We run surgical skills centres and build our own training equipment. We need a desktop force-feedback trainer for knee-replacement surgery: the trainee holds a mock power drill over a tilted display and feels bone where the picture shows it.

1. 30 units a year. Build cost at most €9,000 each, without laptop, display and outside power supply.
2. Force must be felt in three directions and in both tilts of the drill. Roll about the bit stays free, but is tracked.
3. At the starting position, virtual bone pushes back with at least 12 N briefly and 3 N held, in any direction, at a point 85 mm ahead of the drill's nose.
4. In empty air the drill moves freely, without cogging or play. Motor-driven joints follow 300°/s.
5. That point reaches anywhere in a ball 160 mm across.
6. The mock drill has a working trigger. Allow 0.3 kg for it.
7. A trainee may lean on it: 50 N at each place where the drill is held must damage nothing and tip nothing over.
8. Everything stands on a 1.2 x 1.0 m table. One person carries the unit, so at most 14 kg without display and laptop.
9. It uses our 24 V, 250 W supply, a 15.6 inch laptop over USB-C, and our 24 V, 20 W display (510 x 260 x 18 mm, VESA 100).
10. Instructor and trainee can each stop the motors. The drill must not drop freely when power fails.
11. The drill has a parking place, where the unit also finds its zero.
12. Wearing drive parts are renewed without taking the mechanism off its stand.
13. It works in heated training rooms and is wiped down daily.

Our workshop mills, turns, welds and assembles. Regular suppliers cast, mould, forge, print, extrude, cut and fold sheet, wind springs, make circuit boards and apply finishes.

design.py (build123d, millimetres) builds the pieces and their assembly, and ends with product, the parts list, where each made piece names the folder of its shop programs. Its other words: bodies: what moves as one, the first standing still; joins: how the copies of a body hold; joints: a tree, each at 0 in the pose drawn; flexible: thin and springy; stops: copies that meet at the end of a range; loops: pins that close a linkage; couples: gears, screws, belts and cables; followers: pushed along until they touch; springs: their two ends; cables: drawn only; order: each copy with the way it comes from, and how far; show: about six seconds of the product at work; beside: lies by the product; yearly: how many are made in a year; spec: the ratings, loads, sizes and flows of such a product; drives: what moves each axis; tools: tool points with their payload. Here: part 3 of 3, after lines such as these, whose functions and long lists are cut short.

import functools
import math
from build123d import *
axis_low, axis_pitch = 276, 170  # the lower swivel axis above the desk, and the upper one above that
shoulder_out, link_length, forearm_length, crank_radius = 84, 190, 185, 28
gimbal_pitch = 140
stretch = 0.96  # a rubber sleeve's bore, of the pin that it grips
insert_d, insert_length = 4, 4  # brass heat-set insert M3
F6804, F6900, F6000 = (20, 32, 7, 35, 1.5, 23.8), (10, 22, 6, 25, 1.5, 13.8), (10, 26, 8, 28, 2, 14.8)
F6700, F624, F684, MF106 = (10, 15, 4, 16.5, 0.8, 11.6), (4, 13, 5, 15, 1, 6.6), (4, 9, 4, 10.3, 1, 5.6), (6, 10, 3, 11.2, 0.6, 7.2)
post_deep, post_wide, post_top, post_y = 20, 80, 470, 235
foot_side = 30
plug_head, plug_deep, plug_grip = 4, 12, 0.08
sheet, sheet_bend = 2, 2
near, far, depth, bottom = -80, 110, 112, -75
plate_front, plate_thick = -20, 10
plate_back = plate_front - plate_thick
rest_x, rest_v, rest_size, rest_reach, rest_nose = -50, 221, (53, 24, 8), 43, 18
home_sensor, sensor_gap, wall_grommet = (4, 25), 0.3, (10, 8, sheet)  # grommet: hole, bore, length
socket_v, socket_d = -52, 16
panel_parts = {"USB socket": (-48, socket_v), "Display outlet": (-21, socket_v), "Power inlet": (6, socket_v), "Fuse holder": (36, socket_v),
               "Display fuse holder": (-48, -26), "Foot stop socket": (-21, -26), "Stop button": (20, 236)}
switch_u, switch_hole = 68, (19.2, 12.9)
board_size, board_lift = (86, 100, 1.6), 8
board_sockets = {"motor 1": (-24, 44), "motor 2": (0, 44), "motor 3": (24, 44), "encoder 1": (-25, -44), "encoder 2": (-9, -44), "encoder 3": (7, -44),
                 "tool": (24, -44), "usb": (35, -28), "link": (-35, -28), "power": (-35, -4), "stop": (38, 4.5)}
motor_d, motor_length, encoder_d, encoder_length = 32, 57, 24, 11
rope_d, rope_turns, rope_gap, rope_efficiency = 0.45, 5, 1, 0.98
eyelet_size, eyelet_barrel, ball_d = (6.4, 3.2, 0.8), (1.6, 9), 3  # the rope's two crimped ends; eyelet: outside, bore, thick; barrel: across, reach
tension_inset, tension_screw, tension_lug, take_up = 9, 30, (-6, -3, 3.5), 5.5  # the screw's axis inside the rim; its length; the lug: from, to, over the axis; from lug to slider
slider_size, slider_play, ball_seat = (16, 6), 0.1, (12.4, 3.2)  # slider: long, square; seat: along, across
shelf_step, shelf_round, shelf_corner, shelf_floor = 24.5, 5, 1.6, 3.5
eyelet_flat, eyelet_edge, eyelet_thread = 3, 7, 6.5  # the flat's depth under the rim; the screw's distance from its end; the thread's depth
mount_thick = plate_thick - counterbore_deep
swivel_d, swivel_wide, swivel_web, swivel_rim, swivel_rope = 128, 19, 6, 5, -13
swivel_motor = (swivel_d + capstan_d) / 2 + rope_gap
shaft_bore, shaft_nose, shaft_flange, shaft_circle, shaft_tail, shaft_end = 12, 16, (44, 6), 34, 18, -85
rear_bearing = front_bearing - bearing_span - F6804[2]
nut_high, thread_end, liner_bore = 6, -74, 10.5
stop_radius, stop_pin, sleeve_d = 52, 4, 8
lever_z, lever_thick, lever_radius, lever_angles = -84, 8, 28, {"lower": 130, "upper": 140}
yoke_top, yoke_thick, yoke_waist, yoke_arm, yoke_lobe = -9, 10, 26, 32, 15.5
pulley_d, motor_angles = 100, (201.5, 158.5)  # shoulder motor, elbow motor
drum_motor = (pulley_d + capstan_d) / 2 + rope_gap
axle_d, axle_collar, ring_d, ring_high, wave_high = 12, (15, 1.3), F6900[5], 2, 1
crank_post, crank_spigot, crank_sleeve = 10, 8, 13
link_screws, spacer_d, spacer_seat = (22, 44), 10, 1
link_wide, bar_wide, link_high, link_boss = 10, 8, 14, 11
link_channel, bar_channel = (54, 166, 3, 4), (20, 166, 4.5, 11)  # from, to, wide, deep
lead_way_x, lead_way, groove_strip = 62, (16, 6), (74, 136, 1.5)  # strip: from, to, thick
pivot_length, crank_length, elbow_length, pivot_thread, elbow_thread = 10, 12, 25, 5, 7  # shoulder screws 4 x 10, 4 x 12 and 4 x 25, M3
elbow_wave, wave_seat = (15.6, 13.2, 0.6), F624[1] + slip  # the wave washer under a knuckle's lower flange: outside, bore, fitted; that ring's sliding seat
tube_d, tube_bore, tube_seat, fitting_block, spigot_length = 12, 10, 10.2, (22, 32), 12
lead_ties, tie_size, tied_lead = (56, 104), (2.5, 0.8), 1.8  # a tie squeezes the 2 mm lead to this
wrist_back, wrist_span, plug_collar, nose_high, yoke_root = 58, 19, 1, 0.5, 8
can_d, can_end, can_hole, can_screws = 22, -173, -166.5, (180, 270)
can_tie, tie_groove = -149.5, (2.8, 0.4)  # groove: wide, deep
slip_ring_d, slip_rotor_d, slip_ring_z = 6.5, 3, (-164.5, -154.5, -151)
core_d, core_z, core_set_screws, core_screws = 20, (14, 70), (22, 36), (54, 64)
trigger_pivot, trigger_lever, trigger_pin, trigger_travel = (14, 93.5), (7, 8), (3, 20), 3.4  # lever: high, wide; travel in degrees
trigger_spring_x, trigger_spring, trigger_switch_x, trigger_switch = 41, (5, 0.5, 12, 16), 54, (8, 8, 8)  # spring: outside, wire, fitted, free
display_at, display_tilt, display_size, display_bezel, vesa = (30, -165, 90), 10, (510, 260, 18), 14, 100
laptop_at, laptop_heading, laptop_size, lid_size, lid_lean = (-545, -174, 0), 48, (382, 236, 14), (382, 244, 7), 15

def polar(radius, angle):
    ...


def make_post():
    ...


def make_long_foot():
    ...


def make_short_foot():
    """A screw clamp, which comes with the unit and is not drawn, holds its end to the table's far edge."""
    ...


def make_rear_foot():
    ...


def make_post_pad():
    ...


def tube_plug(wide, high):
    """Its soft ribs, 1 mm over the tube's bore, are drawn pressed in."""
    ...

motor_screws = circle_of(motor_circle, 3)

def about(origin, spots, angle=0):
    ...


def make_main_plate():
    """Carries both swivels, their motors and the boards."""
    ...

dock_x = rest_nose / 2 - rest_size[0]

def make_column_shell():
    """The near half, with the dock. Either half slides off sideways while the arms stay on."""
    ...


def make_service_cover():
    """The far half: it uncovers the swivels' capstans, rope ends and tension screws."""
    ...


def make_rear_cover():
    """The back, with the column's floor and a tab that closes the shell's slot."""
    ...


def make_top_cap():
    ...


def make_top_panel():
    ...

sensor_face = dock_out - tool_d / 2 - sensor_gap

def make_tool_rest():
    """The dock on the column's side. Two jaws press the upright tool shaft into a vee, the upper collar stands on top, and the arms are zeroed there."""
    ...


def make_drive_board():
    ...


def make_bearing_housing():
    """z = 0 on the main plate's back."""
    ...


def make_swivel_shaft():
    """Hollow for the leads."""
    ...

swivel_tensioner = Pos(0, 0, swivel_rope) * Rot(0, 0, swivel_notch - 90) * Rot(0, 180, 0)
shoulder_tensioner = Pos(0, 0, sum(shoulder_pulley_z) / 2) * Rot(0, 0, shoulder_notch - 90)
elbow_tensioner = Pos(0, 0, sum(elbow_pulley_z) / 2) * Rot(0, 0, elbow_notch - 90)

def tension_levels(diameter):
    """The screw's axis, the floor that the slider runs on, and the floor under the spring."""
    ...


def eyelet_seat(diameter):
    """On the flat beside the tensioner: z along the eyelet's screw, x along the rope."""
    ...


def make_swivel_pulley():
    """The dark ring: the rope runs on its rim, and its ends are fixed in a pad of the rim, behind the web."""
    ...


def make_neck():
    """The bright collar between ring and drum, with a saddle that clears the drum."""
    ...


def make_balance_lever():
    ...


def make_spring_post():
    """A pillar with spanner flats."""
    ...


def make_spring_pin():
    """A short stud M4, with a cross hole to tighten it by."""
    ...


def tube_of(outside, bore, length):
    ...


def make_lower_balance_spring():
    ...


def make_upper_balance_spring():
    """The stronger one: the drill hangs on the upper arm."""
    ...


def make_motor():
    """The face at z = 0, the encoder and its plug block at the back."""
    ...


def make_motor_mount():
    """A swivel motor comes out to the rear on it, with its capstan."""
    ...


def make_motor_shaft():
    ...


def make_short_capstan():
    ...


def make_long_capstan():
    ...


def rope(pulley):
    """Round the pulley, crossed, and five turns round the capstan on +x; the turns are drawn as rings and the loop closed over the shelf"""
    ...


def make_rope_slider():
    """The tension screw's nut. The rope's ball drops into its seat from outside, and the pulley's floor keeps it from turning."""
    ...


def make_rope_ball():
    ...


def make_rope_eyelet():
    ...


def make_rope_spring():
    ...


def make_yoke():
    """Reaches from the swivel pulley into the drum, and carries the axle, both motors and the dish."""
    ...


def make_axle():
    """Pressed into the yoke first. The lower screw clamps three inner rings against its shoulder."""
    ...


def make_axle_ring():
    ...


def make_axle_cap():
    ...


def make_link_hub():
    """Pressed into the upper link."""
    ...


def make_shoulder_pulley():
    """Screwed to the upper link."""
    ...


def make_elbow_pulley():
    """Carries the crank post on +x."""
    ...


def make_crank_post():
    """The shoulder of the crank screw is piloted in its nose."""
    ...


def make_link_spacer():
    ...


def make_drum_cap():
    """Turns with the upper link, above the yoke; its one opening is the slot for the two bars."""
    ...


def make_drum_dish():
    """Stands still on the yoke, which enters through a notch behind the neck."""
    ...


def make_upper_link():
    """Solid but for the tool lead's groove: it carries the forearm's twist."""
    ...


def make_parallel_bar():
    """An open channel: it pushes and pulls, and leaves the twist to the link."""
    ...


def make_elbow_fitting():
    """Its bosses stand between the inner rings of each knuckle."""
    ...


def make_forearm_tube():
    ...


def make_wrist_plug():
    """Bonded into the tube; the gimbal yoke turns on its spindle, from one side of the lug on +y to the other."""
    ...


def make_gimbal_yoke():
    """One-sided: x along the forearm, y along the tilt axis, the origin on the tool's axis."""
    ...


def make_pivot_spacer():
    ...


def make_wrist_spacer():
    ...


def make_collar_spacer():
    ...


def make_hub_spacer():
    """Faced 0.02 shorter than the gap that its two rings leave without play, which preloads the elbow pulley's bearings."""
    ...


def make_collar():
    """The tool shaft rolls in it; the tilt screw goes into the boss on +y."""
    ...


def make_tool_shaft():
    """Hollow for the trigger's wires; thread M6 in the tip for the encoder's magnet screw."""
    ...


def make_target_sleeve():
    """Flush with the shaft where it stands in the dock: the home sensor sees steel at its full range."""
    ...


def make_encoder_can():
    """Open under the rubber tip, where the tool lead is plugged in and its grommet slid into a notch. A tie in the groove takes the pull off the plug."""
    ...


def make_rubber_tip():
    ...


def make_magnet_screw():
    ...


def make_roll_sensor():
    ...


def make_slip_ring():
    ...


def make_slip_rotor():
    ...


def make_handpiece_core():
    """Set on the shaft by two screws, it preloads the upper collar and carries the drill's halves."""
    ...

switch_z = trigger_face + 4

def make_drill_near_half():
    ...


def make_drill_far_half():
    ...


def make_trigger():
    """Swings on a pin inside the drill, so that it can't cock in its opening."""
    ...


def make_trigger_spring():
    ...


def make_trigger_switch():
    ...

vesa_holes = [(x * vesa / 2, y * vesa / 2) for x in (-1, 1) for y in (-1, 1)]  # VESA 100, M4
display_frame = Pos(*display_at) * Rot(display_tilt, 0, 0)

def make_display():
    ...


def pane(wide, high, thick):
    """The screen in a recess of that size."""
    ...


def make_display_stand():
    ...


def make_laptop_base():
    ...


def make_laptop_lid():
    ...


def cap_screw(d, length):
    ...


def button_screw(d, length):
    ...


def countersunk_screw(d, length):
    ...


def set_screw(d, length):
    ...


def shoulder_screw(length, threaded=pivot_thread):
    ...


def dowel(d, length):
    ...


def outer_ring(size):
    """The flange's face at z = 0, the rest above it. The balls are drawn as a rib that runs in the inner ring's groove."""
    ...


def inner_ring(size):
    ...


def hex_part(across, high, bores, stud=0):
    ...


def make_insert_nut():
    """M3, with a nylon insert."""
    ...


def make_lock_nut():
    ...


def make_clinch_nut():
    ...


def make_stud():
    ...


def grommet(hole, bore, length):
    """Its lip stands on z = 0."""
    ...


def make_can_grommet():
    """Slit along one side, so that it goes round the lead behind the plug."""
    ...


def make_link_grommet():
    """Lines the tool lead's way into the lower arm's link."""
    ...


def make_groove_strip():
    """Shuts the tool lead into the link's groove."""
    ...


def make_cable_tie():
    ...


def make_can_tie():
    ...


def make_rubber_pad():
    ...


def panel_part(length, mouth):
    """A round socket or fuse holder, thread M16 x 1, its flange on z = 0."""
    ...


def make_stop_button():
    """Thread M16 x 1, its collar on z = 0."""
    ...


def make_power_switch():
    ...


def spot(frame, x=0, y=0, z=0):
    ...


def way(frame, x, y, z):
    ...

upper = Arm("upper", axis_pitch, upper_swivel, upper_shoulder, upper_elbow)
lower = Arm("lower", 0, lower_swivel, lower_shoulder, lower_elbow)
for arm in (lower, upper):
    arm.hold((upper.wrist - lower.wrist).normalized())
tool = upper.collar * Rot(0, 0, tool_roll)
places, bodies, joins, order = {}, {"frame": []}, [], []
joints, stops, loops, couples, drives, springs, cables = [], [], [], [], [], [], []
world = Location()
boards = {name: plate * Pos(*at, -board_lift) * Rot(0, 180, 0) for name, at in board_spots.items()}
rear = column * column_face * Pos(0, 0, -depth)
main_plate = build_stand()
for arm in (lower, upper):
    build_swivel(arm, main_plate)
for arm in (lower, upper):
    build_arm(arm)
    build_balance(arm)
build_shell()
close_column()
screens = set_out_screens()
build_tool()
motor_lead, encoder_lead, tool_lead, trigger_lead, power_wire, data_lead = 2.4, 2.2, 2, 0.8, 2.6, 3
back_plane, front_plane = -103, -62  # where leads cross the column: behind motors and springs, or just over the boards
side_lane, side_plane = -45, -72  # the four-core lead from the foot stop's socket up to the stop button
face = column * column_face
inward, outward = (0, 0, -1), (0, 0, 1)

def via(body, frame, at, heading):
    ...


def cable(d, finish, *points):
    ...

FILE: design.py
def socket_of(board, name):
    return tuple(spot(face.inverse() * boards[board], *board_sockets[name]))[:2]


def across(start, end, level, turn=16):
    """The level run of a lead between two bends."""
    line = Vector(*end) - Vector(*start)
    stops = (0.5,) if line.length < 2.5 * turn else (turn / line.length, 1 - turn / line.length)
    return [via("frame", face, tuple(Vector(*start, level) + line * part), tuple(line)) for part in stops]


def to_board(start, board, name, level=back_plane):
    end, surface = socket_of(board, name), plate_back - board_lift - board_size[2]
    return [*across(start, end, level), via("frame", face, (*end, level + 16), outward), via("frame", face, (*end, surface), outward)]


def through_swivel(arm, lane, socket):
    """Between the drum's motors, side by side under the cap's rim, through the hollow shaft, and round a slack loop to the board."""
    body, (y, z), back = arm.name + " yoke", lane, (-1, 0, 0)
    start = tuple(spot(face.inverse() * arm.swivel, *lane))[:2]
    row = y * (1.4 - z / 5.5)
    return [*[via(body, arm.yoke, at, heading) for at, heading in (
        ((-42, y, z - 3), back), ((-55, y, z - 4), (-1, 0, -0.3)), ((-72, row, yoke_top - 2), back), ((-shoulder_out - 1, y, 0.6 * z - 1.2), (-1, 0, 0.4)),
        ((-shoulder_out - 14, y, z), back), ((shaft_end - shoulder_out - 2, y, z), back))], *to_board(start, arm.name, socket)]


def rope_ends(body, tensioner, diameter):
    """Each end runs off the rim over a round shoulder: one to its ball in the slider, the other to its eyelet."""
    r, axis, seat, back = diameter / 2, tension_levels(diameter)[0], tensioner * eyelet_seat(diameter), (-1, 0, 0)
    ball = tension_lug[1] + take_up + ball_seat[0] + ball_seat[1] / 2 - ball_d  # the rope runs through it
    for frame, level, end in ((tensioner, axis, ball), (seat * Rot(90, 0, 0) * Pos(0, eyelet_flat - r, 0), r - eyelet_flat + eyelet_size[2] / 2, eyelet_barrel[1])):
        leave = math.degrees(math.asin((level - rope_d / 2 - shelf_round) / (r - shelf_round)))
        cables.append({"d": rope_d, "finish": "stainless steel", "through": [
            via(body, frame, (*polar(r + rope_d / 2, leave), 0), (*polar(1, leave + 90), 0)), via(body, frame, (polar(r - shelf_round, leave)[0], level, 0), back), via(body, frame, (end, level, 0), back)]})


def wire_arm(arm):
    body, plug_z = arm.name + " yoke", motor_length + 4.5
    for d, kind, side in ((motor_lead, "motor", -1), (encoder_lead, "encoder", 1)):
        level, toward = spot(face.inverse() * arm.base).Y, 1 if arm is lower else -1
        bend_at = (swivel_motor - motor_d / 2 - 12 + 1.5 * side * toward, level + 14 * toward)
        cable(d, "black", via("frame", face, (swivel_motor - motor_d / 2, level + 2 * side, plate_back - mount_thick - plug_z), (-1, 0, 0)),
              via("frame", face, (*bend_at, back_plane + 4), (0, toward, -0.3)), *to_board((bend_at[0], bend_at[1] + 10 * toward), arm.name, kind + " 1"))
        for number, angle in zip((2, 3), motor_angles):
            radial, hand = arm.yoke * Rot(0, 0, angle), math.copysign(1, 180 - angle)
            cable(d, "black", via(body, radial, (drum_motor - motor_d / 2, 2 * side, yoke_top + plug_z), (-1, 0, 0)),
                  via(body, radial, (drum_motor - motor_d / 2 - 12, 2 * side, yoke_top + plug_z - 12), inward),
                  via(body, arm.yoke, (-25 - 2 * side, 4 * hand, 14), inward), *through_swivel(arm, (2.6 * hand, 2.6 * side), f"{kind} {number}"))
    rope_ends(body, arm.swivel * swivel_tensioner, swivel_d)
    rope_ends(arm.name + " link", arm.link * shoulder_tensioner, pulley_d)
    rope_ends(arm.name + " crank", arm.crank * elbow_tensioner, pulley_d)


def wire_tool():
    tip, back, (near_tie, far_tie), under = lower.collar * Pos(0, 0, gimbal_pitch), (-1, 0, 0), lead_ties, -(tube_d + tied_lead) / 2
    in_groove, on_can = link_channel[3] - (link_high + tool_lead) / 2 - 0.1, (can_d + tied_lead) / 2
    cable(tool_lead, "light grey", *[via("lower collar", tip, at, heading) for at, heading in (
              ((-3.5, 0, can_hole), (1, 0, 0)), ((can_d / 2, 0, can_hole), (1, 0, 0)), ((on_can + 5, 0, can_hole + 6), outward),  # a slack bow between the grommet and the can's tie
              ((on_can, 0, can_tie), outward), ((on_can + 8, 0, can_tie + 9), (1, 0, 0.2)))],
          *[via("lower forearm", lower.forearm, at, heading) for at, heading in (
              ((far_tie + 38, 11, 9), (-1, 0.8, -0.5)), ((far_tie + 26, 20, -3), (-1, 0.5, -1)), ((far_tie + 16, 21, -16), (-0.6, -0.5, -0.6)),  # slack for the gimbal's whole range
              ((far_tie + 12, 6, -14), (-0.4, -1, 0.8)), ((far_tie, 0, under), back), ((near_tie, 0, under), back), ((near_tie - 26, 0, -15), (-1, 0, -0.4)), ((0, 0, -22), (-0.6, -0.8, 0)))],
          *[via("lower link", lower.link, at, heading) for at, heading in (
              ((link_length - 26, 0, -15), (-1, 0, 0.4)), ((groove_strip[1] + 4, 0, in_groove), back), ((groove_strip[0], 0, in_groove), back), ((lead_way_x - 1, 0, 4), (-0.6, 0, 1)),
              ((link_screws[1], 2, 15), (-1, 0.2, 0)), ((link_screws[0], 16, 14), (-1, 0.6, 0)), ((0, 24, 13), back))],
          *[via("lower yoke", lower.yoke, at, heading) for at, heading in (((-2, 24, 13), back), ((-24, 8, 8), (-0.7, -1, -0.5)))],  # a loose turn round the hub
          *through_swivel(lower, (0, 0), "tool"))
    switch_back = switch_z + trigger_switch[2]
    for y in (-0.45, 0.45):  # the switch's two wires: down the shaft to the slip ring, and from that to the sensor's socket
        cable(trigger_lead, "light grey", *[via("tool", tool, at, heading) for at, heading in (
            ((trigger_switch_x, 3 * y, switch_back), outward), ((trigger_switch_x - 8, y, switch_back + 9), back), ((20, y, switch_back + 9), back), ((0, y, 92), inward),
            ((0, y, core_z[1]), inward), ((0, y, slip_ring_z[2]), inward))])
        cable(trigger_lead, "light grey", via("lower collar", tip, (0, 5 * y, slip_ring_z[0]), inward), via("lower collar", tip, (-3.5, 5 * y, can_hole - 0.7), back))


def wire_rear_panel():
    def terminal(at, length, heading):
        return via("frame", face, (*at, length - depth), heading)

    def link(finish, start, first, end, last, level):
        cable(power_wire, finish, terminal(start, first, outward), *across(start, end, level), terminal(end, last, inward))

    def pole(name, u, v=0):
        return about(panel_parts.get(name, (switch_u, socket_v)), [(u, v)])[0]

    link("red", pole("Power inlet", 3), 20, pole("Fuse holder", -3), 30, -70)
    link("red", pole("Fuse holder", 3), 30, pole("Power switch", -3), 17.1, -70)
    link("red", pole("Power switch", 3, -2), 17.1, pole("Display fuse holder", 3), 30, -54)
    link("red", pole("Display fuse holder", -3), 30, pole("Display outlet", -3), 20, -68)
    link("black", pole("Power inlet", -3, -3.9), 20, pole("Display outlet", 3), 20, -80)
    for k, board in enumerate(boards):
        for finish, name, u, length, lane in (("red", "Power switch", 3, 17.1, 45), ("black", "Power inlet", -3, 20, 37)):
            lane += 3 * k
            cable(power_wire, finish, terminal(pole(name, u, 2.6 * k - 0.6), length, outward), via("frame", face, (lane, -24, front_plane), (0, 1, 0)), *to_board((lane, 20), board, "power", front_plane))
        side = (-44, 42)[k]  # past the upper swivel
        cable(data_lead, "black", terminal(pole("Stop button", 6 * k - 3), 28, outward), via("frame", face, (side / 2 + 12, axis_pitch + 50, front_plane), (side, -25, 0)),
              via("frame", face, (side, axis_pitch + 10, front_plane), (0, -1, 0)), *to_board((side, axis_pitch - 20), board, "stop", front_plane))
    cable(data_lead, "black", terminal(pole("Foot stop socket", 0), 20, outward), via("frame", face, (-34, -22, side_plane), (-1, 0.5, 0)),
          *[via("frame", face, (side_lane, v, side_plane), (0, 1, 0)) for v in (0, axis_pitch + 30)], via("frame", face, (-14, 232, side_plane), (1, 0.2, 0)), terminal(pole("Stop button", 0, 4), 28, inward))
    cable(data_lead, "grey", terminal(pole("USB socket", 0), 22, outward), via("frame", face, (-60, -24, front_plane), (0, 1, 0)), *to_board((-60, 0), "lower", "usb", front_plane))
    start = socket_of("lower", "link")
    cable(data_lead, "grey", via("frame", face, (*start, plate_back - board_lift - board_size[2]), inward), *to_board(start, "upper", "link", front_plane))
    cable(tool_lead, "grey", *[via("frame", face, (u, rest_v, rest_x + dock_x), (1, 0, 0)) for u in (near - sensor_face + home_sensor[1], near + 6)], *to_board((near + 22, rest_v - 4), "upper", "tool"))

def wire_laptop():
    """The USB lead and the display's two-core supply lead run down behind the post and along the rear foot; the video lead runs from under the display to the laptop."""
    port = lambda y: via("frame", places["Laptop base"][0], (laptop_size[0] / 2, y, 5), (-1, 0, 0))
    socket = spot(rear, *panel_parts["USB socket"], 5)
    cable(4, "light grey", *[via("frame", world, at, heading) for at, heading in (
        (tuple(socket), (-1, 0, 0)), ((-depth - 30, socket.Y + 30, socket.Z), (0, 1, 0)), ((-depth - 20, far + 40, socket.Z), (0.4, 1, 0)), ((-66, post_y + 28, socket.Z - 50), inward),
        ((-66, post_y + 28, 40), inward), ((-92, post_y - 4, 2.2), (-0.6, -1, 0)), ((-220, 10, 2.2), (-0.6, -1, 0)), ((-330, -20, 2.2), (-1, 0, 0)))], port(-30))
    socket = spot(rear, *panel_parts["Display outlet"], 5)
    cable(4, "light grey", *[via("frame", world, at, heading) for at, heading in (
        (tuple(socket), (-1, 0, 0)), ((-depth - 22, socket.Y + 24, socket.Z + 5), (0, 1, 0)), ((-depth - 14, far + 40, socket.Z + 5), (0.4, 1, 0)), ((-62, post_y + 34, socket.Z - 50), inward),
        ((-62, post_y + 34, 70), inward), ((-70, post_y - 36, 36), (-0.5, -1, 0)), ((-160, 42, 36), (-0.5, -1, 0)), ((-172, -40, 44), (0, -1, 0)))],
          via("frame", display_frame, (-200, 80, -display_size[2]), outward))
    cable(4, "black", via("frame", display_frame, (-225, 80, -display_size[2]), inward), via("frame", world, (-230, -68, 44), (-1, 0.2, -0.2)),
          via("frame", world, (-320, -45, 2.2), (-1, 0, 0)), port(-55))


for arm in (lower, upper):
    wire_arm(arm)
wire_tool()
wire_rear_panel()
wire_laptop()

if __name__ == "__main__":
    def copies(piece, shape):
        return [at * shape for at in places[piece]]

    assembly = Compound(children=[
        *copies("Post", make_post()),  # Post
        *copies("Post pad", make_post_pad()),  # Post pad
        *copies("Long foot", make_long_foot()),  # Long foot
        *copies("Short foot", make_short_foot()),  # Short foot
        *copies("Rear foot", make_rear_foot()),  # Rear foot
        *copies("Main plate", make_main_plate()),  # Main plate
        *copies("Column shell", make_column_shell()),  # Column shell
        *copies("Service cover", make_service_cover()),  # Service cover
        *copies("Rear cover", make_rear_cover()),  # Rear cover
        *copies("Top cap", make_top_cap()),  # Top cap
        *copies("Top panel", make_top_panel()),  # Top panel
        *copies("Tool rest", make_tool_rest()),  # Tool rest
        *copies("Drive board", make_drive_board()),  # Drive board
        *copies("Bearing housing", make_bearing_housing()),  # Bearing housing
        *copies("Swivel shaft", make_swivel_shaft()),  # Swivel shaft
        *copies("Swivel pulley", make_swivel_pulley()),  # Swivel pulley
        *copies("Neck", make_neck()),  # Neck
        *copies("Balance lever", make_balance_lever()),  # Balance lever
        *copies("Spring post", make_spring_post()),  # Spring post
        *copies("Spring pin", make_spring_pin()),  # Spring pin
        *copies("Lower balance spring", make_lower_balance_spring()),  # Lower balance spring
        *copies("Upper balance spring", make_upper_balance_spring()),  # Upper balance spring
        *copies("Motor mount", make_motor_mount()),  # Motor mount
        *copies("Short capstan", make_short_capstan()),  # Short capstan
        *copies("Long capstan", make_long_capstan()),  # Long capstan
        *copies("Rope slider", make_rope_slider()),  # Rope slider
        *copies("Rope spring", make_rope_spring()),  # Rope spring
        *copies("Yoke", make_yoke()),  # Yoke
        *copies("Axle", make_axle()),  # Axle
        *copies("Axle ring", make_axle_ring()),  # Axle ring
        *copies("Axle cap", make_axle_cap()),  # Axle cap
        *copies("Link hub", make_link_hub()),  # Link hub
        *copies("Shoulder pulley", make_shoulder_pulley()),  # Shoulder pulley
        *copies("Elbow pulley", make_elbow_pulley()),  # Elbow pulley
        *copies("Crank post", make_crank_post()),  # Crank post
        *copies("Link spacer", make_link_spacer()),  # Link spacer
        *copies("Drum cap", make_drum_cap()),  # Drum cap
        *copies("Drum dish", make_drum_dish()),  # Drum dish
        *copies("Upper link", make_upper_link()),  # Upper link
        *copies("Parallel bar", make_parallel_bar()),  # Parallel bar
        *copies("Elbow fitting", make_elbow_fitting()),  # Elbow fitting
        *copies("Forearm tube", make_forearm_tube()),  # Forearm tube
        *copies("Wrist plug", make_wrist_plug()),  # Wrist plug
        *copies("Gimbal yoke", make_gimbal_yoke()),  # Gimbal yoke
        *copies("Collar", make_collar()),  # Collar
        *copies("Pivot spacer", make_pivot_spacer()),  # Pivot spacer
        *copies("Wrist spacer", make_wrist_spacer()),  # Wrist spacer
        *copies("Collar spacer", make_collar_spacer()),  # Collar spacer
        *copies("Hub spacer", make_hub_spacer()),  # Hub spacer
        *copies("Tool shaft", make_tool_shaft()),  # Tool shaft
        *copies("Target sleeve", make_target_sleeve()),  # Target sleeve
        *copies("Encoder can", make_encoder_can()),  # Encoder can
        *copies("Handpiece core", make_handpiece_core()),  # Handpiece core
        *copies("Drill near half", make_drill_near_half()),  # Drill near half
        *copies("Drill far half", make_drill_far_half()),  # Drill far half
        *copies("Trigger", make_trigger()),  # Trigger
        *copies("Trigger spring", make_trigger_spring()),  # Trigger spring
        *copies("Display stand", make_display_stand()),  # Display stand
        *copies("Screw M3x8", cap_screw(3, 8)),  # Screw M3x8
        *copies("Screw M3x10", cap_screw(3, 10)),  # Screw M3x10
        *copies("Screw M3x14", cap_screw(3, 14)),  # Screw M3x14
        *copies("Screw M3x20", cap_screw(3, 20)),  # Screw M3x20
        *copies("Screw M4x35", cap_screw(4, 35)),  # Screw M4x35
        *copies("Screw M4x10", cap_screw(4, 10)),  # Screw M4x10
        *copies("Screw M4x16", cap_screw(4, 16)),  # Screw M4x16
        *copies("Screw M6x16", cap_screw(6, 16)),  # Screw M6x16
        *copies("Button screw M3x6", button_screw(3, 6)),  # Button screw M3x6
        *copies("Tension screw", button_screw(3, tension_screw)),  # Tension screw
        *copies("Button screw M4x10", button_screw(4, 10)),  # Button screw M4x10
        *copies("Countersunk screw M4x12", countersunk_screw(4, 12)),  # Countersunk screw M4x12
        *copies("Set screw M2x2", set_screw(2, 2)),  # Set screw M2x2
        *copies("Set screw M3x3", set_screw(3, 3)),  # Set screw M3x3
        *copies("Set screw M4x5", set_screw(4, 5)),  # Set screw M4x5
        *copies("Set screw M4x6", set_screw(4, 6)),  # Set screw M4x6
        *copies("Dowel 3x10", dowel(3, 10)),  # Dowel 3x10
        *copies("Dowel 3x20", dowel(*trigger_pin)),  # Dowel 3x20
        *copies("Dowel 4x16", dowel(4, 16)),  # Dowel 4x16
        *copies("Dowel 4x20", dowel(4, 20)),  # Dowel 4x20
        *copies("Dowel 5x16", dowel(5, 16)),  # Dowel 5x16
        *copies("Pivot screw", shoulder_screw(pivot_length)),  # Pivot screw
        *copies("Crank screw", shoulder_screw(crank_length)),  # Crank screw
        *copies("Elbow screw", shoulder_screw(elbow_length, elbow_thread)),  # Elbow screw
        *copies("Nut M3", make_insert_nut()),  # Nut M3
        *copies("Stud M4x35", make_stud()),  # Stud M4x35
        *copies("Clinch nut M4", make_clinch_nut()),  # Clinch nut M4
        *copies("Insert M3", tube_of(insert_d, 3, insert_length).mirror(Plane.XY)),  # Insert M3
        *copies("Washer M4", tube_of(9, 4.3, 0.8)),  # Washer M4
        *copies("Washer M3", tube_of(6, 3.2, nose_high)),  # Washer M3
        *copies("Wide washer M3", tube_of(7, 3.2, 0.5)),  # Wide washer M3
        *copies("Wave spring", tube_of(ring_d, F6900[0] + 0.2, wave_high)),  # Wave spring
        *copies("Wave washer", tube_of(*elbow_wave)),  # Wave washer
        *copies("Lock nut", make_lock_nut()),  # Lock nut
        *copies("Shell spacer", tube_of(8, 4.3, -plate_front - sheet)),  # Shell spacer
        *copies("Seam spacer", hex_part(7, -plate_front - sheet, [(4, 8, -plate_front - sheet)], 8)),  # Seam spacer
        *copies("Pillar M4x80", hex_part(7, depth + plate_back - sheet, [(4, 0, 12), (4, 68, 80)])),  # Pillar M4x80
        *copies("Board spacer M3x8", hex_part(5.5, board_lift, [(3, 2, board_lift)], 6)),  # Board spacer M3x8
        *copies("Bearing F6804 outer", outer_ring(F6804)),  # Bearing F6804 outer
        *copies("Bearing F6804 inner", inner_ring(F6804)),  # Bearing F6804 inner
        *copies("Bearing F6900 outer", outer_ring(F6900)),  # Bearing F6900 outer
        *copies("Bearing F6900 inner", inner_ring(F6900)),  # Bearing F6900 inner
        *copies("Bearing F6000 outer", outer_ring(F6000)),  # Bearing F6000 outer
        *copies("Bearing F6000 inner", inner_ring(F6000)),  # Bearing F6000 inner
        *copies("Bearing F6700 outer", outer_ring(F6700)),  # Bearing F6700 outer
        *copies("Bearing F6700 inner", inner_ring(F6700)),  # Bearing F6700 inner
        *copies("Bearing F684 outer", outer_ring(F684)),  # Bearing F684 outer
        *copies("Bearing F684 inner", inner_ring(F684)),  # Bearing F684 inner
        *copies("Bearing F624 outer", outer_ring(F624)),  # Bearing F624 outer
        *copies("Bearing F624 inner", inner_ring(F624)),  # Bearing F624 inner
        *copies("Bearing MF106 outer", outer_ring(MF106)),  # Bearing MF106 outer
        *copies("Bearing MF106 inner", inner_ring(MF106)),  # Bearing MF106 inner
        *copies("Motor", make_motor()),  # Motor
        *copies("Motor shaft", make_motor_shaft()),  # Motor shaft
        *copies("Swivel rope", rope(swivel_d)),  # Swivel rope
        *copies("Drum rope", rope(pulley_d)),  # Drum rope
        *copies("Rope eyelet", make_rope_eyelet()),  # Rope eyelet
        *copies("Rope ball", make_rope_ball()),  # Rope ball
        *copies("Stop sleeve", tube_of(sleeve_d, stretch * stop_pin, 7)),  # Stop sleeve
        *copies("Crank sleeve", tube_of(crank_sleeve, stretch * crank_post, 7)),  # Crank sleeve
        *copies("Can grommet", make_can_grommet()),  # Can grommet
        *copies("Wall grommet", grommet(*wall_grommet)),  # Wall grommet
        *copies("Link grommet", make_link_grommet()),  # Link grommet
        *copies("Groove strip", make_groove_strip()),  # Groove strip
        *copies("Cable tie", make_cable_tie()),  # Cable tie
        *copies("Can tie", make_can_tie()),  # Can tie
        *copies("Rubber tip", make_rubber_tip()),  # Rubber tip
        *copies("Cable liner", tube_of(shaft_bore + plug_grip, liner_bore, 1 - shaft_end)),  # Cable liner
        *copies("Foot plug", tube_plug(foot_side, foot_side)),  # Foot plug
        *copies("Post plug", tube_plug(post_deep, post_wide)),  # Post plug
        *copies("Rubber pad", make_rubber_pad()),  # Rubber pad
        *copies("USB socket", panel_part(22, (8.9, 3.2))),  # USB socket
        *copies("Power inlet", panel_part(20, (11.1, 11))),  # Power inlet
        *copies("Display outlet", panel_part(20, (5.6, 5.5))),  # Display outlet
        *copies("Fuse holder", panel_part(30, (10, 1.5))),  # Fuse holder
        *copies("Display fuse holder", panel_part(30, (10, 1.5))),  # Display fuse holder
        *copies("Foot stop socket", panel_part(20, (9, 8.9))),  # Foot stop socket
        *copies("Stop button", make_stop_button()),  # Stop button
        *copies("Panel nut M16", hex_part(19, 3, [(socket_d, 0, 3)])),  # Panel nut M16
        *copies("Power switch", make_power_switch()),  # Power switch
        *copies("Home sensor", dowel(*home_sensor)),  # Home sensor
        *copies("Magnet screw", make_magnet_screw()),  # Magnet screw
        *copies("Roll sensor", make_roll_sensor()),  # Roll sensor
        *copies("Slip ring", make_slip_ring()),  # Slip ring
        *copies("Slip ring rotor", make_slip_rotor()),  # Slip ring rotor
        *copies("Trigger switch", make_trigger_switch()),  # Trigger switch
        *copies("Switch plunger", dowel(3, 7)),  # Switch plunger
        *copies("Display", make_display()),  # Display
        *copies("Display glass", pane(display_size[0] - 2 * display_bezel, display_size[1] - 2 * display_bezel, 2)),  # Display glass
        *copies("Laptop base", make_laptop_base()),  # Laptop base
        *copies("Laptop lid", make_laptop_lid()),  # Laptop lid
        *copies("Laptop screen", pane(344, 200, 1.5)),  # Laptop screen
    ])

alloy, sheet_alloy, stainless, mild_steel = "aluminium 6061-T6", "aluminium 5052-H32", "stainless steel 303", "mild steel S235"
strong_alloy, alloy_steel = "aluminium 7075-T6", "alloy steel 42CrMo4"
white, pale, grey, black, bright, steel = "#e9f1f0 paint", "#b5cbd6 paint", "#66767e paint", "black anodised", "aluminium", "stainless steel"
motor_name = "coreless DC motor 3257, 48 V winding, 73 mNm, 76 mNm/A, with 512-line encoder and index"
roll_encoder = "hollow screw M6 with a ring magnet, for a rotary sensor"
slip_ring_name = "capsule slip ring 6.5 x 10, 2 ways, 0.5 A"
switch_name = "push switch 8 x 8, 2.5 mm travel, closes at 1.5, 30 V 0.1 A"
display_name, laptop_name = "display 22 inch, 24 V 20 W, VESA 100", "laptop 15.6 inch"


def thread(male, d, pitch, z0, z1, at=(0, 0)):
    return {"male": male, "d": d, "pitch": pitch, "from": [*at, z0], "to": [*at, z1]}


def made(piece, material, finish, threads=()):
    return {piece: {"folder": piece.lower().replace(" ", "_"), "material": material, "finish": finish, **({"threads": threads} if threads else {})}}


def bought(name, finish, material, grams, *threads):
    return {"bought": name, "finish": finish, "material": material, "grams": grams, **({"threads": list(threads)} if threads else {})}


def bearing_name(name, size):
    return f"flanged ball bearing {name}-ZZ, {size[0]} x {size[1]} x {size[2]}"


def stroke(upper_angles, lower_angles, roll, trigger, seconds):
    """One move of the drill; the tool shaft takes the lower swivel along."""
    names = ("upper swivel", "upper shoulder", "upper elbow", "lower shoulder", "lower elbow", "roll", "trigger")
    return {"move": dict(zip(names, (*upper_angles, *lower_angles, roll, trigger))), "seconds": seconds}


product = {
    "name": "Knee-surgery trainer with twin-arm force feedback",
    "yearly": 30,
    "pieces": {
        **made("Post", mild_steel, pale),
        **made("Post pad", mild_steel, pale),
        **made("Long foot", mild_steel, pale),
        **made("Short foot", mild_steel, pale),
        **made("Rear foot", mild_steel, pale),
        **made("Main plate", alloy, black),
        **made("Column shell", sheet_alloy, white),
        **made("Service cover", sheet_alloy, white),
        **made("Rear cover", sheet_alloy, white),
        **made("Top cap", "PA12", white),
        **made("Top panel", "acrylic", "#0b9a9c plastic"),
        **made("Tool rest", "PA12", "black paint"),
        **made("Drive board", "FR4", "green plastic"),
        **made("Bearing housing", alloy, bright),
        **made("Swivel shaft", stainless, steel, [thread(True, 20, 1, thread_end, rear_bearing - 1)]),
        **made("Swivel pulley", alloy, black),
        **made("Neck", "PA12", white),
        **made("Balance lever", alloy, bright, [thread(False, 4, 0.7, 0, lever_thick, (lever_radius, 0))]),
        **made("Spring post", stainless, steel),
        **made("Spring pin", stainless, steel, [thread(True, 4, 0.7, -7, -1.5)]),
        **made("Lower balance spring", "stainless steel 304", steel),
        **made("Upper balance spring", "stainless steel 304", steel),
        **made("Motor mount", alloy, bright),
        **made("Short capstan", alloy, bright),
        **made("Long capstan", alloy, bright),
        **made("Rope slider", strong_alloy, bright),
        **made("Rope spring", "spring steel", "blackened steel"),
        **made("Yoke", alloy, black),
        **made("Axle", alloy_steel, "blackened steel"),
        **made("Axle ring", stainless, steel),
        **made("Axle cap", stainless, steel),
        **made("Link hub", alloy, bright),
        **made("Shoulder pulley", alloy, bright),
        **made("Elbow pulley", alloy, bright),
        **made("Crank post", alloy_steel, "blackened steel"),
        **made("Link spacer", alloy, bright),
        **made("Drum cap", "PA12", white),
        **made("Drum dish", "PA12", white),
        **made("Upper link", strong_alloy, black),
        **made("Parallel bar", strong_alloy, black),
        **made("Elbow fitting", strong_alloy, black),
        **made("Forearm tube", alloy, black),
        **made("Wrist plug", strong_alloy, black),
        **made("Gimbal yoke", alloy, black),
        **made("Collar", alloy, black),
        **made("Pivot spacer", stainless, steel),
        **made("Wrist spacer", stainless, steel),
        **made("Collar spacer", stainless, steel),
        **made("Hub spacer", alloy, bright),
        **made("Tool shaft", alloy, black),
        **made("Target sleeve", mild_steel, "blackened steel"),
        **made("Encoder can", alloy, black),
        **made("Handpiece core", alloy, black),
        **made("Drill near half", "PA12", grey),
        **made("Drill far half", "PA12", grey),
        **made("Trigger", "PA12", grey),
        **made("Trigger spring", "stainless steel 304", steel),
        **made("Display stand", sheet_alloy, "#b4b6b8 paint"),
        "Screw M3x8": {"bought": "ISO4762 M3x8"},
        "Screw M3x10": {"bought": "ISO4762 M3x10"},
        "Screw M3x14": {"bought": "ISO4762 M3x14"},
        "Screw M3x20": {"bought": "ISO4762 M3x20"},
        "Screw M4x35": {"bought": "ISO4762 M4x35"},
        "Screw M4x10": {"bought": "ISO4762 M4x10"},
        "Screw M4x16": {"bought": "ISO4762 M4x16"},
        "Screw M6x16": {"bought": "ISO4762 M6x16"},
        "Button screw M3x6": {"bought": "ISO7380 M3x6"},
        "Tension screw": bought("button head screw M3 x 30, fully threaded, with nylon locking patch", "blackened steel", alloy_steel, 1.8, thread(True, 3, 0.5, 0, -tension_screw)),
        "Button screw M4x10": {"bought": "ISO7380 M4x10", "finish": "blackened steel"},
        "Countersunk screw M4x12": {"bought": "ISO10642 M4x12"},
        "Set screw M2x2": {"bought": "ISO4026 M2x2"},
        "Set screw M3x3": {"bought": "ISO4026 M3x3"},
        "Set screw M4x5": {"bought": "ISO4026 M4x5"},
        "Set screw M4x6": {"bought": "ISO4026 M4x6"},
        "Dowel 3x10": {"bought": "ISO2338 3x10"},
        "Dowel 3x20": {"bought": "ISO2338 3x20"},
        "Dowel 4x16": bought("hardened dowel pin ISO 8734, 4 x 16", steel, "bearing steel 100Cr6", 1.6),
        "Dowel 4x20": bought("hardened dowel pin ISO 8734, 4 x 20", steel, "bearing steel 100Cr6", 2),
        "Dowel 5x16": {"bought": "ISO2338 5x16"},
        "Pivot screw": bought("shoulder screw 4 x 10, M3, class 12.9", "blackened steel", alloy_steel, 1.8, thread(True, 3, 0.5, -pivot_length, -pivot_length - pivot_thread)),
        "Crank screw": bought("shoulder screw 4 x 12, M3, class 12.9, with nylon locking patch", "blackened steel", alloy_steel, 2, thread(True, 3, 0.5, -crank_length, -crank_length - pivot_thread)),
        "Elbow screw": bought("shoulder screw 4 x 25, M3, class 12.9", "blackened steel", alloy_steel, 3.3, thread(True, 3, 0.5, -elbow_length, -elbow_length - elbow_thread)),
        "Nut M3": {"bought": "ISO10511 M3", "finish": "blackened steel"},
        "Stud M4x35": {"bought": "STUD M4x35", "finish": white},
        "Clinch nut M4": {"bought": "CLINCH M4"},
        "Insert M3": {"bought": "INSERT M3x4"},
        "Washer M4": {"bought": "ISO7089 M4"},
        "Washer M3": bought("washer DIN 433 M3", steel, stainless, 0.1),
        "Wide washer M3": {"bought": "ISO7089 M3"},
        "Wave spring": bought("wave spring 13.8 x 10.2, free height 2.5, 45 N at 1", steel, "stainless spring steel 301", 0.3),
        "Wave washer": bought("wave washer 15.6 x 13.2, free height 1.4, 15 N at 0.6", "blackened steel", "spring steel", 0.1),
        "Lock nut": bought("self-locking bearing nut M20 x 1", steel, "steel C45", 19, thread(False, 20, 1, 0, nut_high)),
        "Shell spacer": bought("spacer sleeve 4.3 x 8 x 18", bright, alloy, 1.7),
        "Seam spacer": bought("hexagon spacer M4 x 18, male and female", bright, alloy, 2, thread(True, 4, 0.7, 0, -8)),
        "Pillar M4x80": bought("hexagon spacer M4 x 80, female both ends", bright, alloy, 8, thread(False, 4, 0.7, 0, 12), thread(False, 4, 0.7, 80, 68)),
        "Board spacer M3x8": bought("hexagon spacer M3 x 8, male and female", "brass", "brass C360", 1.8, thread(True, 3, 0.5, 0, -6), thread(False, 3, 0.5, board_lift, 2)),
        "Bearing F6804 outer": bought(bearing_name("F6804", F6804), steel, "bearing steel 100Cr6", 12),
        "Bearing F6804 inner": bought(bearing_name("F6804", F6804), steel, "bearing steel 100Cr6", 7),
        "Bearing F6900 outer": bought(bearing_name("F6900", F6900), steel, "bearing steel 100Cr6", 7.5),
        "Bearing F6900 inner": bought(bearing_name("F6900", F6900), steel, "bearing steel 100Cr6", 3.5),
        "Bearing F6000 outer": bought(bearing_name("F6000", F6000), steel, "bearing steel 100Cr6", 14),
        "Bearing F6000 inner": bought(bearing_name("F6000", F6000), steel, "bearing steel 100Cr6", 6.5),
        "Bearing F6700 outer": bought(bearing_name("F6700", F6700), steel, "bearing steel 100Cr6", 1.2),
        "Bearing F6700 inner": bought(bearing_name("F6700", F6700), steel, "bearing steel 100Cr6", 0.7),
        "Bearing F684 outer": bought(bearing_name("F684", F684), steel, "bearing steel 100Cr6", 0.8),
        "Bearing F684 inner": bought(bearing_name("F684", F684), steel, "bearing steel 100Cr6", 0.3),
        "Bearing F624 outer": bought(bearing_name("F624", F624), steel, "bearing steel 100Cr6", 2.6),
        "Bearing F624 inner": bought(bearing_name("F624", F624), steel, "bearing steel 100Cr6", 0.8),
        "Bearing MF106 outer": bought(bearing_name("MF106", MF106), steel, "bearing steel 100Cr6", 0.55),
        "Bearing MF106 inner": bought(bearing_name("MF106", MF106), steel, "bearing steel 100Cr6", 0.25),
        "Motor": bought(motor_name, "blackened steel", mild_steel, 254, *[thread(False, 3, 0.5, 0, -5, at) for at in motor_screws]),
        "Motor shaft": bought(motor_name, steel, stainless, 6),
        "Swivel rope": {**bought("tungsten wire rope 19x19, 0.45 mm, prestretched, breaking load 270 N, 486 long", steel, "tungsten", 1), "flexible": True},
        "Drum rope": {**bought("tungsten wire rope 19x19, 0.45 mm, prestretched, breaking load 270 N, 402 long", steel, "tungsten", 0.8), "flexible": True},
        "Rope eyelet": bought("crimp eyelet M3, for 0.45 mm rope", steel, "stainless steel 304", 0.3),
        "Rope ball": bought("swaged ball end 3 mm, for 0.45 mm rope", steel, "stainless steel 304", 0.1),
        "Stop sleeve": bought("rubber sleeve for 4 mm, 8 x 7", "black rubber", "rubber NBR", 0.3),
        "Crank sleeve": bought("rubber sleeve for 10 mm, 13 x 7", "black rubber", "rubber NBR", 0.5),
        "Can grommet": bought("split rubber grommet with two lips, for a 4 mm hole, grips a 2 mm lead", "black rubber", "rubber NBR", 0.1),
        "Wall grommet": bought("open rubber grommet for a 10 mm hole", "black rubber", "rubber NBR", 0.2),
        "Link grommet": bought("oblong rubber grommet 16 x 6, 10 long", "black rubber", "rubber NBR", 0.4),
        "Groove strip": bought("rubber strip 3.2 x 1.5, 62 long", "black rubber", "rubber NBR", 0.4),
        "Cable tie": bought("cable tie 2.5 mm", "black plastic", "PA6", 0.1),
        "Can tie": bought("cable tie 2.5 mm", "black plastic", "PA6", 0.2),
        "Rubber tip": bought("rubber end plug 22 mm, for a 16 mm bore", "black rubber", "rubber NBR", 2.3),
        "Cable liner": bought("cable bush, nylon tube 12 x 10.5, 86 long", "white plastic", "PA6", 2.7),
        "Foot plug": bought("ribbed tube plug 30 x 30", "#b5cbd6 plastic", "LDPE", 5),
        "Post plug": bought("ribbed tube plug 80 x 20", "#b5cbd6 plastic", "LDPE", 9),
        "Rubber pad": {"bought": "FOOT 20x3"},
        "USB socket": bought("USB-C panel socket M16", "black plastic", "PA6", 8, thread(True, 16, 1, 0, -10)),
        "Power inlet": bought("panel socket GX16, 4 pins, two to a pole, 24 V 14 A", "chrome", "zinc", 12, thread(True, 16, 1, 0, -10)),
        "Display outlet": bought("DC panel socket M16, 5.5 x 2.5, 24 V 11 A", "black plastic", "PA6", 8, thread(True, 16, 1, 0, -10)),
        "Fuse holder": bought("panel fuse holder M16 with fuse T 4 A", "black plastic", "PA6", 10, thread(True, 16, 1, 0, -10)),
        "Display fuse holder": bought("panel fuse holder M16 with fuse T 1.25 A", "black plastic", "PA6", 10, thread(True, 16, 1, 0, -10)),
        "Foot stop socket": bought("panel socket M12, 4 pins, mounting thread M16, 24 V 4 A", "chrome", "zinc", 12, thread(True, 16, 1, 0, -10)),
        "Stop button": bought("emergency stop button 16 mm, latching, two break contacts, 24 V 1 A", "#c0281e plastic", "PA6", 18, thread(True, 16, 1, 0, -10)),
        "Panel nut M16": bought("panel nut M16 x 1", "chrome", "brass C360", 3, thread(False, 16, 1, 0, 3)),
        "Power switch": {"bought": "SWITCH rocker"},
        "Home sensor": bought("inductive proximity sensor 4 x 25, range 1 mm on steel, 5 V, open collector", steel, stainless, 2),
        "Magnet screw": bought(roll_encoder, "brass", "brass C360", 5, thread(True, 6, 1, 0, 8)),
        "Roll sensor": bought("off-axis magnetic rotary sensor module 18 mm, 5 V, 12 bit", "black plastic", "PA6", 3),
        "Slip ring": bought(slip_ring_name, "black plastic", "PA6", 0.8),
        "Slip ring rotor": bought(slip_ring_name, "black plastic", "PA6", 0.2),
        "Trigger switch": bought(switch_name, "black plastic", "PA6", 0.8),
        "Switch plunger": bought(switch_name, "white plastic", "acetal (POM)", 0.1),
        "Display": bought(display_name, "#3c3c3e plastic", "ABS", 1900, *[thread(False, 4, 0.7, -display_size[2], 9 - display_size[2], at) for at in vesa_holes]),
        "Display glass": bought(display_name, "#10203c paint", "glass", 550),
        "Laptop base": bought(laptop_name, "#3e3e3e plastic", "ABS", 1400),
        "Laptop lid": bought(laptop_name, "#3e3e3e plastic", "ABS", 400),
        "Laptop screen": bought(laptop_name, "#dfe0ea paint", "glass", 250),
    },
    "bodies": bodies,
    # Inserts are melted in, and studs and nuts clinch themselves into the sheet
    # All screws in metal, and the bearings' outer rings, go in with a medium locking compound.
    "joins": joins,
    # Each range lies between the axis's own stops. The tool ties both arms together, and at the edges of the workspace
    # tool or forearm meets the column or the display before an axis is at its stop.
    "joints": joints,
    "stops": stops,
    "loops": loops,
    "couples": couples,
    "drives": drives,
    "springs": springs,
    "cables": cables,
    "tools": [{"on": "Tool shaft-1", "at": list(spot(tool, z=-gimbal_pitch / 2)), "payload_kg": 0.3}],
    "followers": [{"joint": "plunger", "between": ["Switch plunger-1", "Trigger-1"], "toward": -1}],
    # Display and laptop stand free on the desk, on their leads
    "beside": screens,
    "order": order,
    "show": [
        stroke((-11, -5, -2), (-6, -5), 0, 0, 0.7),  # draw the drill back
        stroke((-17, 36, 23), (31, 32), -80, 0, 1.3),  # carry it over the knee
        stroke((-8, 36, 24), (31, 33), -80, trigger_travel, 0.8),  # pull the trigger and drill
        stroke((-26, 23, 21), (13, 14), 0, 0, 0.9),  # lift it out
        stroke((-13, -8, 6), (-8, 2), 80, 0, 1.3),  # turn the grip and line up on the other side
        stroke((0, 0, 0), (0, 0), 0, trigger_travel, 1),  # drill again
    ],
    "spec": {"grams": 12200, "volts": 24, "watts": 250, "mates": [["Display stand-1", "VESA 100"]],
             "loads": [{"on": f"Collar-{n}", "newtons": 50, "way": list(way(arm.forearm, 0, 0, 1)), "at": list(arm.wrist)} for n, arm in ((1, upper), (2, lower))]},
}
